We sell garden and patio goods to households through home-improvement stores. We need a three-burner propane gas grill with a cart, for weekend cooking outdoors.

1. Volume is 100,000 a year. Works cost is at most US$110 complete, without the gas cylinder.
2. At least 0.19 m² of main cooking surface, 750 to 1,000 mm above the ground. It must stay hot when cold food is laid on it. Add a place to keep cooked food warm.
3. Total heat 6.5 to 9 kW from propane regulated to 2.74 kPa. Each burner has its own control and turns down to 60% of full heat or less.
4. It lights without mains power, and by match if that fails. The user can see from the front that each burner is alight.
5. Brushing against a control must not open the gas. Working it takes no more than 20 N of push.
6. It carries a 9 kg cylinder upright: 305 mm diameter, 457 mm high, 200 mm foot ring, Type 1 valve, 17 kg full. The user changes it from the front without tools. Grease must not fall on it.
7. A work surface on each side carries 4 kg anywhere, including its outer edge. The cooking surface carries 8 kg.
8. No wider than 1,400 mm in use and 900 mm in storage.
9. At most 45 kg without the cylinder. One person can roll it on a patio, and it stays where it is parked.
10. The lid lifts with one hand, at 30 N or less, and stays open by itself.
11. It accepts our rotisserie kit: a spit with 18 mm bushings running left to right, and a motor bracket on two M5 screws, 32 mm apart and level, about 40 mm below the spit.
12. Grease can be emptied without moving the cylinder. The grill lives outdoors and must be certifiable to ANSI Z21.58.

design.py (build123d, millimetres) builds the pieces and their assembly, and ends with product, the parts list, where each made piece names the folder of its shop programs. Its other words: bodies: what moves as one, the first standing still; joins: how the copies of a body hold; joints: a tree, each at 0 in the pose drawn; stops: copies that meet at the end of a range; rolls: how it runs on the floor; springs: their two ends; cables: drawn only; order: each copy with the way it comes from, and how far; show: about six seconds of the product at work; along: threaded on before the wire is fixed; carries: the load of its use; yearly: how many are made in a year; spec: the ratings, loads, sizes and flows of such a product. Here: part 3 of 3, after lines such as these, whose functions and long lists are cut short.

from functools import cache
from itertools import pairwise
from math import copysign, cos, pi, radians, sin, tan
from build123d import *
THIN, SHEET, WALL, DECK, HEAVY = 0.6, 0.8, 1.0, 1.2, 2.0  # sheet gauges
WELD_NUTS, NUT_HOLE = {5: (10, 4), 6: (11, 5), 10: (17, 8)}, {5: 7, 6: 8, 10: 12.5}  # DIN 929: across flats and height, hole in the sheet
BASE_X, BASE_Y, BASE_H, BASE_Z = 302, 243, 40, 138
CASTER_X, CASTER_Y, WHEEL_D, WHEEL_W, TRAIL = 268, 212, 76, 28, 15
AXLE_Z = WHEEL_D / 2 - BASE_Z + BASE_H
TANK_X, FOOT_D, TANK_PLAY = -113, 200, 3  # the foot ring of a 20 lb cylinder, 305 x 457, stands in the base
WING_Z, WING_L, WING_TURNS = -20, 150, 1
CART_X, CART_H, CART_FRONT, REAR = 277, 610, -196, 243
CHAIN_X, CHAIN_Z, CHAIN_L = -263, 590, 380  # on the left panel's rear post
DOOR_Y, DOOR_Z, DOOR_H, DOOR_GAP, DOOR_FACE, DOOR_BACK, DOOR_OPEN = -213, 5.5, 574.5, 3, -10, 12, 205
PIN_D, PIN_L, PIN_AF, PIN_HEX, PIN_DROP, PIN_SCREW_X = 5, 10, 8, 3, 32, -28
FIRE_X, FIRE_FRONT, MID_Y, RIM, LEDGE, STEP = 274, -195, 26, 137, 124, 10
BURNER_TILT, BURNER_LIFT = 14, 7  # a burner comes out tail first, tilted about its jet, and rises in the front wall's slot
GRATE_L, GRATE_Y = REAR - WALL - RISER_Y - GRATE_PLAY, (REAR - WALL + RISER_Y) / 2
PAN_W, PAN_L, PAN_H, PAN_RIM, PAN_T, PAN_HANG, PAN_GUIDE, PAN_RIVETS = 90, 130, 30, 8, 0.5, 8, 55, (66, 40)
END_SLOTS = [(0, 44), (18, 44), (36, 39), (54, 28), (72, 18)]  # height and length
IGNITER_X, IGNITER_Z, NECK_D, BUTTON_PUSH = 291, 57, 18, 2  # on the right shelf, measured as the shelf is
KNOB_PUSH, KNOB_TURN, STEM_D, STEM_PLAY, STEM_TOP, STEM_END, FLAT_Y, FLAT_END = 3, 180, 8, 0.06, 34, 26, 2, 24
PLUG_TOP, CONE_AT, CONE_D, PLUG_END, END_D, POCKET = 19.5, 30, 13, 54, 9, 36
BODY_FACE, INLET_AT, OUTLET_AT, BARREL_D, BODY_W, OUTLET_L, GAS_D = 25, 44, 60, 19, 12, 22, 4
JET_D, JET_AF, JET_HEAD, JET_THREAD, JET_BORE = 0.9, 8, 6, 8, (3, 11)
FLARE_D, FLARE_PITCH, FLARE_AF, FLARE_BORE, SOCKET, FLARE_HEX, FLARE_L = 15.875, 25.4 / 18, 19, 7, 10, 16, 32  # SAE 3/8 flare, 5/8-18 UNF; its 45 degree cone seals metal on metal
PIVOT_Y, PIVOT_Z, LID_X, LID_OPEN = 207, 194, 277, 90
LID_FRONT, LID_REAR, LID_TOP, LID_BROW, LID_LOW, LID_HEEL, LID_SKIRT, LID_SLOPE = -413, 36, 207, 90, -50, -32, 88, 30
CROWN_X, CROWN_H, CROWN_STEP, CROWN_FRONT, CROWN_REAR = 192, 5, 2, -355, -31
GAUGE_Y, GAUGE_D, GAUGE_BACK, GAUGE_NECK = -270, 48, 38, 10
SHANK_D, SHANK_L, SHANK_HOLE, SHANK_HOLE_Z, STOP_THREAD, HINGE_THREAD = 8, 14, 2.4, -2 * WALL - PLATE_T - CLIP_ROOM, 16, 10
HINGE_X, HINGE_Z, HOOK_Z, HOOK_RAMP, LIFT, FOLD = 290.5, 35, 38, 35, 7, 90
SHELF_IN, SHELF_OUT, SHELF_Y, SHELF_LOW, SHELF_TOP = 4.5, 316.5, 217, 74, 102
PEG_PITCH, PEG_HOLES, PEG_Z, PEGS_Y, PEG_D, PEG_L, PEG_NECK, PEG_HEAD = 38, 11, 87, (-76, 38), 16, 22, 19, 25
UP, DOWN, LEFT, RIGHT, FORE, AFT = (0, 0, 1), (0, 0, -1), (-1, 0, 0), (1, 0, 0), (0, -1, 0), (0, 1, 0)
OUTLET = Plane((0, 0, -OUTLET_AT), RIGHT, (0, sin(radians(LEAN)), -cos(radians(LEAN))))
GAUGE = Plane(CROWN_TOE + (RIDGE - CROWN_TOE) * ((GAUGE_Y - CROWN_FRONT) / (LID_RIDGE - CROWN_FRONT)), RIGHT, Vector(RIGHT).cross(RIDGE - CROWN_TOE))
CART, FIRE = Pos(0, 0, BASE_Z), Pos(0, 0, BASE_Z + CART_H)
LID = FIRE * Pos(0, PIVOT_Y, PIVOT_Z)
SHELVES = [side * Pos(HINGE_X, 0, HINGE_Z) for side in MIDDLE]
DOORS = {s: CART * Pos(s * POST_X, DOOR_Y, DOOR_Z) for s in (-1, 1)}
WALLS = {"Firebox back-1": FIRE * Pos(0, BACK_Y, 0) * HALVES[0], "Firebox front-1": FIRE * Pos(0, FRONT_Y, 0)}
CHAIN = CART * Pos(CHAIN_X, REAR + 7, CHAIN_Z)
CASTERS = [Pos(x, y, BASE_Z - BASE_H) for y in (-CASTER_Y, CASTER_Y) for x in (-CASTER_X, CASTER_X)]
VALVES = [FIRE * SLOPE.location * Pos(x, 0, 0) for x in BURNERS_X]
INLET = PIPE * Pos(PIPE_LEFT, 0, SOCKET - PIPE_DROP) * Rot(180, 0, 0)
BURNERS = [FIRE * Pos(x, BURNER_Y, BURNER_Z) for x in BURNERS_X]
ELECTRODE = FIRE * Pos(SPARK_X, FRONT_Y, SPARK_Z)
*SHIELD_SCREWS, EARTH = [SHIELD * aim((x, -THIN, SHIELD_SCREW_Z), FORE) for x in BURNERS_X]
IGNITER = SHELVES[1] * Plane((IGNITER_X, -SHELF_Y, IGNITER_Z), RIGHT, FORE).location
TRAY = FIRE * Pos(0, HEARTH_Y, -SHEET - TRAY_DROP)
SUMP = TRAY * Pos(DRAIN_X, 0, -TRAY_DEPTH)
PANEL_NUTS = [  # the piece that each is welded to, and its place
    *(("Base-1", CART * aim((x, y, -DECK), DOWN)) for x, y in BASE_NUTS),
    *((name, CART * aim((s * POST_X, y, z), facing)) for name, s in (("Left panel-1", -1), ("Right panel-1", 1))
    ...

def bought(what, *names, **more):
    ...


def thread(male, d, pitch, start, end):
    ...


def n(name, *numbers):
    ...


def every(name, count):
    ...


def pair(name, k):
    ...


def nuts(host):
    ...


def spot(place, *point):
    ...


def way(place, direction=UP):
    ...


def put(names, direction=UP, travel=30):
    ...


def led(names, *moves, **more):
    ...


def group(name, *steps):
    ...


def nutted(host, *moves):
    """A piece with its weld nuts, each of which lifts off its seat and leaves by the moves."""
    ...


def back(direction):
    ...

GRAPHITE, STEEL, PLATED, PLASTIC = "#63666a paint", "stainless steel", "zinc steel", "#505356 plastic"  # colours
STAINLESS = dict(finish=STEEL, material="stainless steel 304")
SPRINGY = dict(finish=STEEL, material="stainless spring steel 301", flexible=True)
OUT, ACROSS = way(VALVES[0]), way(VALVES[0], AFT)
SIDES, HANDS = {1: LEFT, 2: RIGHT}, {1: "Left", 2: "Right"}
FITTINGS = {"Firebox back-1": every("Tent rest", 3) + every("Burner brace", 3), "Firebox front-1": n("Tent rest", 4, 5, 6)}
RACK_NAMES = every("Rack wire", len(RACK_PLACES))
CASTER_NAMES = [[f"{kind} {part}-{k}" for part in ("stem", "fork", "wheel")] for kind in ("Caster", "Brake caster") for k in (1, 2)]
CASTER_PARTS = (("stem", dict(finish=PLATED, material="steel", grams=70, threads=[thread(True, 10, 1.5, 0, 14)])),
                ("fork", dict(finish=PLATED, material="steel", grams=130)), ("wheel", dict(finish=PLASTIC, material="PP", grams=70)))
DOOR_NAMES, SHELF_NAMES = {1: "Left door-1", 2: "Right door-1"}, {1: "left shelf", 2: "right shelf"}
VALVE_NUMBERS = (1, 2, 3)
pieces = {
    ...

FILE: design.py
    **bought("D-shaped knob spring clip for 8 mm stems", "Knob clip", grams=0.5, **SPRINGY),
    **bought("fender washer 5.3 x 20 x 1.5", "Thrust washer", grams=3.5, **STAINLESS), **bought("fender washer 5.3 x 30 x 1.5", "Door handle washer", "Lid handle washer", grams=8, **STAINLESS),

    **bought("ISO 8734 hardened dowel pin 2.5x16", "Cross pin", finish=STEEL, material="stainless steel 420", grams=0.6),
    **bought("DIN 980 all-metal lock nut M6", "Shelf nut", "Lid nut", finish=PLATED, material="steel", grams=3, threads=[thread(False, 6, 1, 0, 6)]),
    **{name: {"bought": f"DIN 929 weld nut M{d}", "finish": GRAPHITE, "material": "mild steel S235", "grams": grams, "threads": [thread(False, d, pitch, 0, WELD_NUTS[d][1])]}
       for name, d, pitch, grams in (("Panel nut", 5, 0.8, 2), ("Wing screw nut", 6, 1, 3), ("Weld nut", 10, 1.5, 10))},
    **{f"Caster {part}": {"bought": "swivel caster 76 mm, M10 stem, 40 kg", **more} for part, more in CASTER_PARTS},
    **{f"Brake caster {part}": {"bought": "swivel caster 76 mm with brake, M10 stem, 40 kg", **more} for part, more in CASTER_PARTS},  # the pedal is one with the fork
    **bought(f"wing screw M6x{WING_L}", "Wing screw", finish=PLATED, material="steel", grams=46, threads=[thread(True, 6, 1, 0, -WING_L)]),
    **bought("double magnetic door catch, 2 x 15 N", "Door catch", finish=PLASTIC, material="ferrite magnet", grams=40),
    **bought("weld-in threaded tube insert M5 for 19 x 1 tube", "Door handle insert", finish=STEEL, material="stainless steel 304", grams=10, threads=[thread(False, 5, 0.8, 0, 8)]),
    **bought("weld-in threaded tube insert M5 for 25 x 1.2 tube", "Lid handle insert", finish=STEEL, material="stainless steel 304", grams=16, threads=[thread(False, 5, 0.8, 0, 8)]),
    **bought("propane regulator 2.74 kPa with Type 1 coupling, hose and 3/8 flare nut", "Regulator", finish="black rubber", material="zinc", grams=450,
             threads=[thread(False, FLARE_D, FLARE_PITCH, FLARE_L - 12, FLARE_L - 4)]),
    **bought("pulse spark module 1.5 V, one outlet", "Igniter", finish=PLASTIC, material="PBT-GF30", grams=45, threads=[thread(True, NECK_D, 1.5, 0, 8)]),
    **bought("pulse spark module 1.5 V, one outlet", "Cell spring", grams=0.3, **STAINLESS),
    **bought("mounting nut of the spark module", "Igniter nut", finish=PLASTIC, material="PBT-GF30", grams=2, threads=[thread(False, NECK_D, 1.5, 0, 3)]),
    **bought("push-button battery cap of the spark module", "Igniter cap", finish=PLASTIC, material="PBT-GF30", grams=4, threads=[thread(False, NECK_D, 1.5, 3, 9)]),
    **bought("push-button battery cap of the spark module", "Igniter button", finish=PLASTIC, material="PBT-GF30", grams=1),
    **bought("ceramic spark electrode with bracket", "Electrode", finish="white ceramic", material="ceramic", grams=12),
    **bought("bimetal lid thermometer 50 to 400 C", "Thermometer", finish=STEEL, material="stainless steel 304", grams=45, threads=[thread(True, GAUGE_NECK, 1.5, 0, -10)]),
}
for name, threads in {"Door pin": [thread(True, PIN_D, 0.8, -0.8, -PIN_L)], "Lid screw": [thread(True, 6, 1, -1, -STOP_THREAD)], "Shelf screw": [thread(True, 6, 1, -1, -HINGE_THREAD)],
                      "Jet": [thread(True, 6, 1, -2, -JET_THREAD)], "Inlet fitting": [thread(True, FLARE_D, FLARE_PITCH, FLARE_HEX + 3, FLARE_L - 4)],
                      "Valve body": [{**thread(False, 6, 1, 0, 0), "from": spot(OUTLET.location, 0, 0, OUTLET_L - 1), "to": spot(OUTLET.location, 0, 0, OUTLET_L - 8)}]}.items():
    pieces[name]["threads"] = threads

bodies = {
    "frame": ["Base-1"],
    "lid": ["Lid skin-1", "Left lid end-1", "Right lid end-1", "Lid lip-1", "Lid handle-1", "Gauge bezel-1", "Thermometer-1", "Gauge nut-1",
            *(copy for name in ("Lid pad", "Bumper", "Lid rosette", "Lid handle insert", "Lid handle washer", "Lid handle screw") for copy in every(name, 2))],
    **{f"door {k}": [door, *(f"{name}-{k}" for name in ("Pin bracket", "Sprung pin", "Pin spring", "Pin bracket screw", "Door handle")),
                     *pair("Door rosette", k), *pair("Door handle insert", k), *pair("Door handle washer", k), *pair("Door handle screw", k)] for k, door in DOOR_NAMES.items()},
    **{name: [f"Shelf-{k}", f"Arm A-{k}", f"Arm B-{k}", *nuts(f"Shelf-{k}"), *n("Arm screw", *range(4 * k - 3, 4 * k + 1))] for k, name in SHELF_NAMES.items()},
    **{f"plug {k}": [f"Valve plug-{k}", f"Valve spring-{k}"] for k in VALVE_NUMBERS},
    **{f"knob {k}": [f"Valve stem-{k}", f"Cross pin-{k}", f"Knob-{k}", f"Knob clip-{k}"] for k in VALVE_NUMBERS},
    "button": ["Igniter button-1"],
    "wing screw": ["Wing screw-1"],
    "match holder": ["Match holder-1"],
    "tray": ["Grease tray-1", *every("Pan bracket", 2), *every("Tray rivet", 4)],
    "pan": ["Grease pan-1"],
    **{f"{part} {k}": [names[i]] for k, names in enumerate(CASTER_NAMES, 1) for i, part in ((1, "fork"), (2, "wheel"))},
}
bodies["right shelf"] += every("Tool peg", 2) + every("Peg screw", 2) + [f"{name}-1" for name in ("Igniter bracket", "Igniter", "Cell spring", "Igniter nut", "Cell", "Igniter cap")]

joins = [
    *([f"Caster beam-{k}", "Base-1", "weld"] for k in SIDES),  # stitch welds
    *([f"Weld nut-{k}", f"Caster beam-{2 - k % 2}", "weld"] for k in range(1, 5)),  # projection welds, as for all nuts
    ["Wing screw nut-1", "Base-1", "weld"], *([f"Panel nut-{k}", host, "weld"] for k, (host, _) in enumerate(PANEL_NUTS, 1)),
    *([name, "Control panel-1", "weld"] for name in every("Panel end", 2)), ["Igniter bracket-1", "Shelf-2", "weld"],  # spot welds
    *([name, "Lid skin-1", "weld"] for name in ("Left lid end-1", "Right lid end-1", "Lid lip-1")),  # spot welds
    *([f"{name}-{k}", f"{HANDS[k]} {host}-1", "weld"] for name, host in (("Lid pad", "lid end"), ("Grease deflector", "firebox side")) for k in SIDES),  # spot welds
    *([name, wall, "weld"] for wall, names in FITTINGS.items() for name in names),  # spot welds
    *([f"Burner stud-{k + more}", f"{host}-{k}", "weld"] for more, host in ((0, "Burner brace"), (3, "Burner")) for k in VALVE_NUMBERS),  # stud welds
    *([f"Burner clip-{k}", f"Burner stud-{k}", "clamp"] for k in range(1, 7)), *([f"Lid clip-{k}", f"Lid pin-{k}", "clamp"] for k in SIDES),
    *([wire, arm, "weld"] for wire in RACK_NAMES for arm in every("Rack arm", 2)),  # cross-wire welds
    ["Manifold stay-1", "Manifold-1", "weld"],  # TIG
    *([name, "Manifold-1", "solder"] for name in ("Inlet fitting-1", "Manifold plug-1")),  # silver-brazed by torch and leak-tested
    *([insert, f"Door handle-{k}", "weld"] for k in SIDES for insert in pair("Door handle insert", k)),  # TIG, round the tube's end
    *([insert, "Lid handle-1", "weld"] for insert in every("Lid handle insert", 2)),  # likewise
    *([f"Cross pin-{k}", f"Valve stem-{k}", "press"] for k in VALVE_NUMBERS),  # the cap shuts the pin in
    *([f"Knob clip-{k}", f"{name}-{k}", how] for k in VALVE_NUMBERS for name, how in (("Knob", "press"), ("Valve stem", "clamp"))),  # the flat carries the torque
    *([bumper, "Lid lip-1", "snap"] for bumper in every("Bumper", 2)),
    *([name, wall, "rests"] for name in every("Grate", 2) for wall in WALLS),
    *([f"Heat tent-{k}", rest, "rests"] for k in VALVE_NUMBERS for rest in n("Tent rest", 4 - k, 3 + k)),
    ["Rack wire-1", "Firebox back-1", "rests"],  # the rack's legs stand in two holes each, and keep it from tipping
]

joints = [
    {"name": "lid", "type": "hinge", "on": "frame", "moves": "lid", "at": spot(LID, 0, 0, 0), "axis": LEFT, "range": [0, LID_OPEN]},
    *({"name": f"door {k}", "type": "hinge", "on": "frame", "moves": f"door {k}", "at": spot(DOORS[s], 0, 0, 0), "axis": [0, 0, s], "range": [0, DOOR_OPEN],
       "holds_by": ["Door catch-1", DOOR_NAMES[k]]} for k, s in ((1, -1), (2, 1))),
    *({"name": name, "type": "turn-slide", "on": "frame", "moves": name, "at": spot(SHELVES[k - 1], 0, 0, -LIFT), "axis": UP, "about": way(SHELVES[k - 1], AFT),
       "range": {"slide": [0, LIFT], "turn": [0, FOLD]}, "after": {f"{name}.slide": LIFT}, "holds_by": [f"Arm A-{k}", f"Shelf screw-{4 * k - 1}"]} for k, name in SHELF_NAMES.items()),
    # Plug and seat are lapped together and greased; the push frees the off notch only, and the stem then rides on the cap's track
    *({"name": f"valve {k}", "type": "hinge", "on": "frame", "moves": f"plug {k}", "at": spot(v, 0, 0, 0), "axis": OUT, "range": [0, KNOB_TURN],
       "after": {f"push {k}": KNOB_PUSH}, "holds_by": [f"Valve plug-{k}", f"Valve body-{k}"]} for k, v in enumerate(VALVES, 1)),
    *({"name": f"push {k}", "type": "slide", "on": f"plug {k}", "moves": f"knob {k}", "at": spot(v, 0, 0, 0), "axis": back(OUT), "range": [0, KNOB_PUSH]} for k, v in enumerate(VALVES, 1)),
    {"name": "spark", "type": "slide", "on": "right shelf", "moves": "button", "at": spot(IGNITER, 0, 0, 0), "axis": AFT, "range": [0, BUTTON_PUSH]},
    {"name": "cylinder clamp", "type": "screw", "on": "frame", "moves": "wing screw", "at": spot(CART, TANK_X, -BASE_Y, WING_Z), "axis": AFT, "pitch": 1,
     "range": [-WING_L * 360, WING_TURNS * 360], "comes_out": True},  # six turns out, its tip meets the foot ring of the cylinder, which is sold apart
    {"name": "match holder", "type": "ball", "on": "frame", "moves": "match holder", "at": spot(CHAIN, 0, 0, -CHAIN_L), "axis": UP, "slack": True},
    {"name": "tray", "type": "slide", "on": "frame", "moves": "tray", "at": spot(TRAY, 0, 0, 0), "axis": AFT, "range": [0, 420], "comes_out": True},
    {"name": "pan", "type": "slide", "on": "tray", "moves": "pan", "at": spot(SUMP, 0, 0, -PAN_HANG), "axis": AFT, "range": [0, 160], "comes_out": True},
    *({"name": f"swivel {k}", "type": "hinge", "on": "frame", "moves": f"fork {k}", "at": spot(c, 0, 0, 0), "axis": UP} for k, c in enumerate(CASTERS, 1)),
    *({"name": f"wheel {k}", "type": "hinge", "on": f"fork {k}", "moves": f"wheel {k}", "at": spot(c, 0, TRAIL, AXLE_Z), "axis": RIGHT} for k, c in enumerate(CASTERS, 1)),
]

stops = [
    {"joint": "lid", "at": 0, "between": ["Bumper-1", "Control panel-1"]},
    {"joint": "lid", "at": LID_OPEN, "between": ["Left lid end-1", "Lid screw-1"]},
    *({"joint": f"{name}.turn", "at": FOLD, "between": [f"Arm A-{k}", f"Bracket A-{k}"]} for k, name in SHELF_NAMES.items()),
    *({"joint": f"door {k}", "at": 0, "between": [door, "Door catch-1"]} for k, door in DOOR_NAMES.items()),
    *({"joint": f"push {k}", "at": end, "between": [f"Cross pin-{k}", f"{name}-{k}"]} for k in VALVE_NUMBERS for end, name in ((0, "Valve cap"), (KNOB_PUSH, "Valve plug"))),
    *({"joint": f"valve {k}", "at": end, "between": [f"Cross pin-{k}", f"Valve cap-{k}"]} for k in VALVE_NUMBERS for end in (0, KNOB_TURN)),
    {"joint": "cylinder clamp", "at": WING_TURNS * 360, "between": ["Wing screw-1", "Base-1"]},
    {"joint": "tray", "at": 0, "between": ["Grease tray-1", "Tray runner-1"]},
    {"joint": "pan", "at": 0, "between": ["Grease pan-1", "Pan bracket-1"]},
]


def valve_steps(k):
    stem = group(f"stem {k}", f"Valve stem-{k}", put(f"Cross pin-{k}", ACROSS))
    return group(f"valve {k}", f"Valve body-{k}", put(f"Jet-{k}", AFT), put(f"Valve plug-{k}", OUT, 50), put(f"Valve spring-{k}", OUT), stem, put(f"@stem {k}", OUT),
                 put(f"Valve cap-{k}", OUT, 80), put(pair("Cap screw", k), OUT), put(f"Gasket-{k}", ACROSS))


def door_steps(k):
    grip = group(f"door handle {k}", f"Door handle-{k}", put(pair("Door handle insert", k), AFT))
    return group(f"door {k}", DOOR_NAMES[k], put(f"Sprung pin-{k}", DOWN), put(f"Pin spring-{k}", DOWN, 50), put(f"Pin bracket-{k}", DOWN), put(f"Pin bracket screw-{k}"),
                 put(pair("Door rosette", k), FORE), grip, put(f"@door handle {k}", FORE), put(pair("Door handle washer", k), AFT), put(pair("Door handle screw", k), AFT))


def shelf_steps(k):
    bracket = [put("Igniter bracket-1", DOWN)] if k == 2 else []
    pegs = [put(every("Tool peg", 2), RIGHT), put(every("Peg screw", 2), LEFT)] if k == 2 else []
    spark = [put(["Igniter-1", "Cell spring-1"], AFT, 60), put("Igniter nut-1", FORE), put("Cell-1", FORE, 50), put(["Igniter cap-1", "Igniter button-1"], FORE)] if k == 2 else []
    welded = [led(name, (0, 0, 3), (0, 30 * copysign(1, MID_Y - place.position.Y), 0), (0, 0, -40)) for name, place in nuts(f"Shelf-{k}").items()]
    return group(f"shelf {k}", f"Shelf-{k}", *welded, *bracket, put([f"Arm A-{k}", f"Arm B-{k}"], DOWN), put(n("Arm screw", *range(4 * k - 3, 4 * k + 1)), DOWN), *pegs, *spark)


def hook_steps(first):
    """The upper or lower shoulder screws of both shelves, and their nuts."""
    ends = [(first + k, side, sign) for k, side, sign in ((0, LEFT, 1), (1, LEFT, -1), (4, RIGHT, -1), (5, RIGHT, 1))]
    return [step for k, side, sign in ends for step in (put(f"Shelf screw-{k}", (0, sign, 0)), led(f"Shelf nut-{k}", (0, -12 * sign, 0), (350 * side[0], 0, 0)))]


order = [
    {"put": ["Base-1"]}, put(list(nuts("Base-1")), DOWN, 50),
    *(step for k in SIDES for step in (group(f"beam {k}", f"Caster beam-{k}", put(n("Weld nut", k, k + 2), UP, 50)), put(f"@beam {k}", DOWN, 50))),
    led("Wing screw nut-1", (0, 10, 0), (0, 0, -40)),
    *(put(names, DOWN) for names in CASTER_NAMES),
    put(every("Pin washer", 2)), put(every("Door pin", 2)), put(every("Thrust washer", 2)), put("Door catch-1"), put(every("Catch screw", 2)),
    nutted("Left panel-1", (60, 0, 0)), put("@Left panel-1"), put("Cylinder shield-1", RIGHT, 60), put(n("Shield rivet", 1, 2), LEFT),
    nutted("Right panel-1", (-60, 0, 0)), put("@Right panel-1"), put(n("Shield rivet", 3, 4), RIGHT),
    led(n("Foot screw", 1, 2, 3), (0, 0, 30), (60, 0, 0), (0, -500, 0)), led(n("Foot screw", 4, 5, 6), (0, 0, 30), (-60, 0, 0), (0, -500, 0)),
    put("Wing screw-1", FORE, WING_L),
    *(step for k in SIDES for step in (door_steps(k), led(f"@door {k}", (0, 0, 14), (0, -60, 0)))),
    put("Door rail-1"), put(every("Rail screw", 2), FORE),
    group("firebox", "Firebox front-1", *nutted("Firebox front-1", (0, -60, 0))["steps"][1:], put(FITTINGS["Firebox front-1"], AFT),
          *(step for k, side in SIDES.items() for step in (group(f"side {k}", f"{HANDS[k]} firebox side-1", put(f"Grease deflector-{k}", back(side))), put(f"@side {k}", side, 60))),
          group("back", "Firebox back-1", *nutted("Firebox back-1", (0, 60, 0))["steps"][1:], put(FITTINGS["Firebox back-1"], FORE), put(every("Burner stud", 3), UP, 240)), put("@back", AFT, 100),
          *(step for k, side in SIDES.items() for step in (put([f"Bracket A-{k}", f"Bracket B-{k}"], side), put(n("Corner screw", *range(4 * k - 3, 4 * k + 1)), side),
                                                           led(f"Hinge plate-{k}", [-20 * v for v in side], (0, -40, 0), (0, 0, 130)), put(f"Lid screw-{k}", side),
                                                           led(f"Lid nut-{k}", [-12 * v for v in side], (0, -60, 10), (0, 0, 130)))),
          put("Valve shield-1", FORE, 80), put([*every("Shield screw", 2), "Earth screw-1"], FORE, 80),
          group("controls", "Control panel-1", *(led(f"Panel end-{k}", (0, 60, 0)) for k in SIDES),
                group("gas", "Manifold-1", nutted("Manifold stay-1", (30, 0, 0)), led("@Manifold stay-1", (10, 0, 0), (0, 50, 0)), put("Inlet fitting-1", DOWN), put("Manifold plug-1", RIGHT),
                      *(step for k in VALVE_NUMBERS for step in (valve_steps(k), put(f"@valve {k}", back(ACROSS)))),
                      put(every("Valve clamp", 3), ACROSS), put(every("Clamp screw", 6), ACROSS)),
                put("@gas", back(OUT), 60), put(every("Knob bezel", 3), OUT, 40), put(every("Bezel screw", 6), OUT),
                *(step for k in VALVE_NUMBERS for step in (group(f"knob {k}", f"Knob-{k}", put(f"Knob clip-{k}", back(OUT))), put(f"@knob {k}", OUT, 40)))),
          put("@controls", FORE, 80), *(put(pair("Panel end screw", k), side) for k, side in SIDES.items()), put(every("Panel top screw", 4)), put("Stay screw-1", DOWN),
          *(step for k, b in enumerate(BURNERS, 1) for step in (
              group(f"burner {k}", f"Burner-{k}", put(f"Burner stud-{k + 3}")),
              led(f"@burner {k}", spot(Rot(BURNER_TILT, 0, 0), 0, 34, 0), (0, 0, 100), (0, -40, 0), (0, 0, 120), turn={"at": spot(b, 0, 5, 0), "axis": RIGHT, "angle": BURNER_TILT}))),
          led("Electrode-1", (0, 42, 0), (0, 0, 120)), put("Electrode screw-1", AFT), put("Carryover-1"), put("Carryover-2"),
          *(led(n("Burner clip", *numbers), pull, (0, 0, 8), (0, -40, 0), (0, 0, 120)) for numbers, pull in (((1, 2, 3), (-14, 0, 0)), ((4, 5, 6), (0, 14, 0))))),
    put("@firebox", UP, 80), put(every("Tray runner", 2), AFT, 420), *(led(pair("Seat screw", k), (0, 0, -40), (-60 * side[0], 0, 0), (0, 450, 0)) for k, side in SIDES.items()),
    led("Regulator-1", (0, 0, -100), (60, 0, 0), (0, 600, 0)), put("Back brace-1", AFT), put(every("Brace screw", 4), AFT), put("Match holder-1", AFT),
    *(led(name, (0, 0, 1), (0, 0, 60)) for name in every("Heat tent", 3)),
    *(led(name, (0, -60, 5), (0, 0, 160), turn={"at": spot(FIRE, 0, GRATE_Y + GRATE_L / 2, LEDGE), "axis": LEFT, "angle": 10}) for name in every("Grate", 2)),
    group("rack", "Rack wire-1", put(every("Rack arm", 2)), put(RACK_NAMES[1:-1]), put(RACK_NAMES[-1], FORE)), put("@rack", UP, 160),

    group("lid", "Lid skin-1", *(step for k, side in SIDES.items() for step in (group(f"lid end {k}", f"{HANDS[k]} lid end-1", put(f"Lid pad-{k}", back(side))), put(f"@lid end {k}", DOWN, 270))),
          put("Lid lip-1", DOWN), put(every("Bumper", 2), DOWN), put(every("Lid rosette", 2), FORE),
          group("lid handle", "Lid handle-1", put(every("Lid handle insert", 2), AFT)), put("@lid handle", FORE), put(every("Lid handle washer", 2), AFT), put(every("Lid handle screw", 2), AFT),
          put("Gauge bezel-1", GAUGE.z_dir), put("Thermometer-1", GAUGE.z_dir, 50), put("Gauge nut-1", -GAUGE.z_dir, 50)),
    put("@lid", UP, 140), *(put(f"Lid pin-{k}", side) for k, side in SIDES.items()), led(every("Lid clip", 2), (0, -25, 0), (0, 0, 68), (0, 130, 0)),
    *hook_steps(3),
    *(step for k, side in SIDES.items() for step in (shelf_steps(k), led(f"@shelf {k}", (0, 0, LIFT), [50 * v for v in side]))),
    *hook_steps(1),
    group("tray", "Grease tray-1", put(every("Pan bracket", 2), DOWN), put(every("Tray rivet", 4)), put("Grease pan-1", AFT, 150)), put("@tray", AFT, 420),
]

product = {
    "name": "Three-burner propane grill with cart",
    "yearly": 100000,
    "pieces": pieces, "bodies": bodies, "joins": joins, "joints": joints, "stops": stops, "order": order,
    "springs": [{"copy": f"Valve spring-{k}", "from": [f"plug {k}", spot(v, 0, 0, -POCKET)], "to": [f"knob {k}", spot(v, 0, 0, -STEM_END)]} for k, v in enumerate(VALVES, 1)],
    "rolls": {"along": AFT, "wheels": [[f"wheel {k}", names[2]] for k, names in enumerate(CASTER_NAMES, 1)]},
    "cables": [
        {"d": 3.5, "finish": "white rubber", "through": [["right shelf", spot(IGNITER, -20, 0, -8), LEFT], ["frame", spot(FIRE, FIRE_X + WALL / 2, -219, END_SLOTS[1][0]), LEFT], ["frame", spot(FIRE, 80, -210, 15), LEFT], ["frame", spot(ELECTRODE, 0, -24, 0), AFT]]},  # spark lead
        {"d": 2.4, "finish": STEEL, "through": [["frame", spot(CHAIN, 0, -8, 0), AFT], ["frame", spot(CHAIN, 0, 0, -12), DOWN], ["match holder", spot(CHAIN, 0, 0, -CHAIN_L), DOWN]]},  # ball chain
        {"d": 3, "finish": "black rubber", "through": [["right shelf", spot(IGNITER, -20, -8, -8), LEFT], ["frame", spot(FIRE, FIRE_X + WALL / 2, -209, END_SLOTS[1][0]), LEFT], ["frame", spot(FIRE, 138, -185, 10), AFT], ["frame", spot(EARTH, -4, 0, 1.5), RIGHT]]},  # earth lead
    ],
    "carries": [{"on": [name], "newtons": 45} for name in every("Shelf", 2)] + [{"on": every("Grate", 2), "newtons": 100}, {"on": ["Base-1"], "newtons": 170}],  # on the base: a full cylinder
    "show": [
        {"move": {"lid": LID_OPEN, "door 1": 100, "door 2": 100}, "seconds": 1.5},
        {"move": {"push 2": KNOB_PUSH}, "seconds": 0.3}, {"move": {"valve 2": 90}, "seconds": 0.6}, {"move": {"spark": BUTTON_PUSH}, "seconds": 0.3},
        {"move": {"spark": 0, "push 1": KNOB_PUSH, "push 3": KNOB_PUSH}, "seconds": 0.3}, {"move": {"valve 1": 90, "valve 3": KNOB_TURN}, "seconds": 0.7},
        {"move": {"valve 1": 0, "valve 2": 0, "valve 3": 0, "door 1": 0, "door 2": 0}, "seconds": 1},
        {"move": {"push 1": 0, "push 2": 0, "push 3": 0, "lid": 0, "left shelf.slide": LIFT, "right shelf.slide": LIFT}, "seconds": 1},
        {"move": {"left shelf.turn": FOLD, "right shelf.turn": FOLD}, "seconds": 1},
    ],
    "spec": {
        "size": [2 * (HINGE_X + SHELF_OUT) + PEG_L, None, BASE_Z + CART_H + PIVOT_Z + LID_TOP + CROWN_H],
        "hot": {name: heat for part, heat in (("Burner", 600), ("Burner brace", 350)) for name in every(part, 3)},  # a burner along its ports only: the mixing end by the valve stays cool
        "flows": [{"of": "propane", "bar": 0.0274, "in": spot(INLET, 0, 0, FLARE_L - 2), "out": spot(v * OUTLET.location, 0, 0, OUTLET_L + JET_HEAD - 1),
                   "open": {f"push {k}": KNOB_PUSH, f"valve {k}": 90}, "shut": {f"valve {k}": 0}, "bore": JET_D} for k, v in enumerate(VALVES, 1)],
    },
}
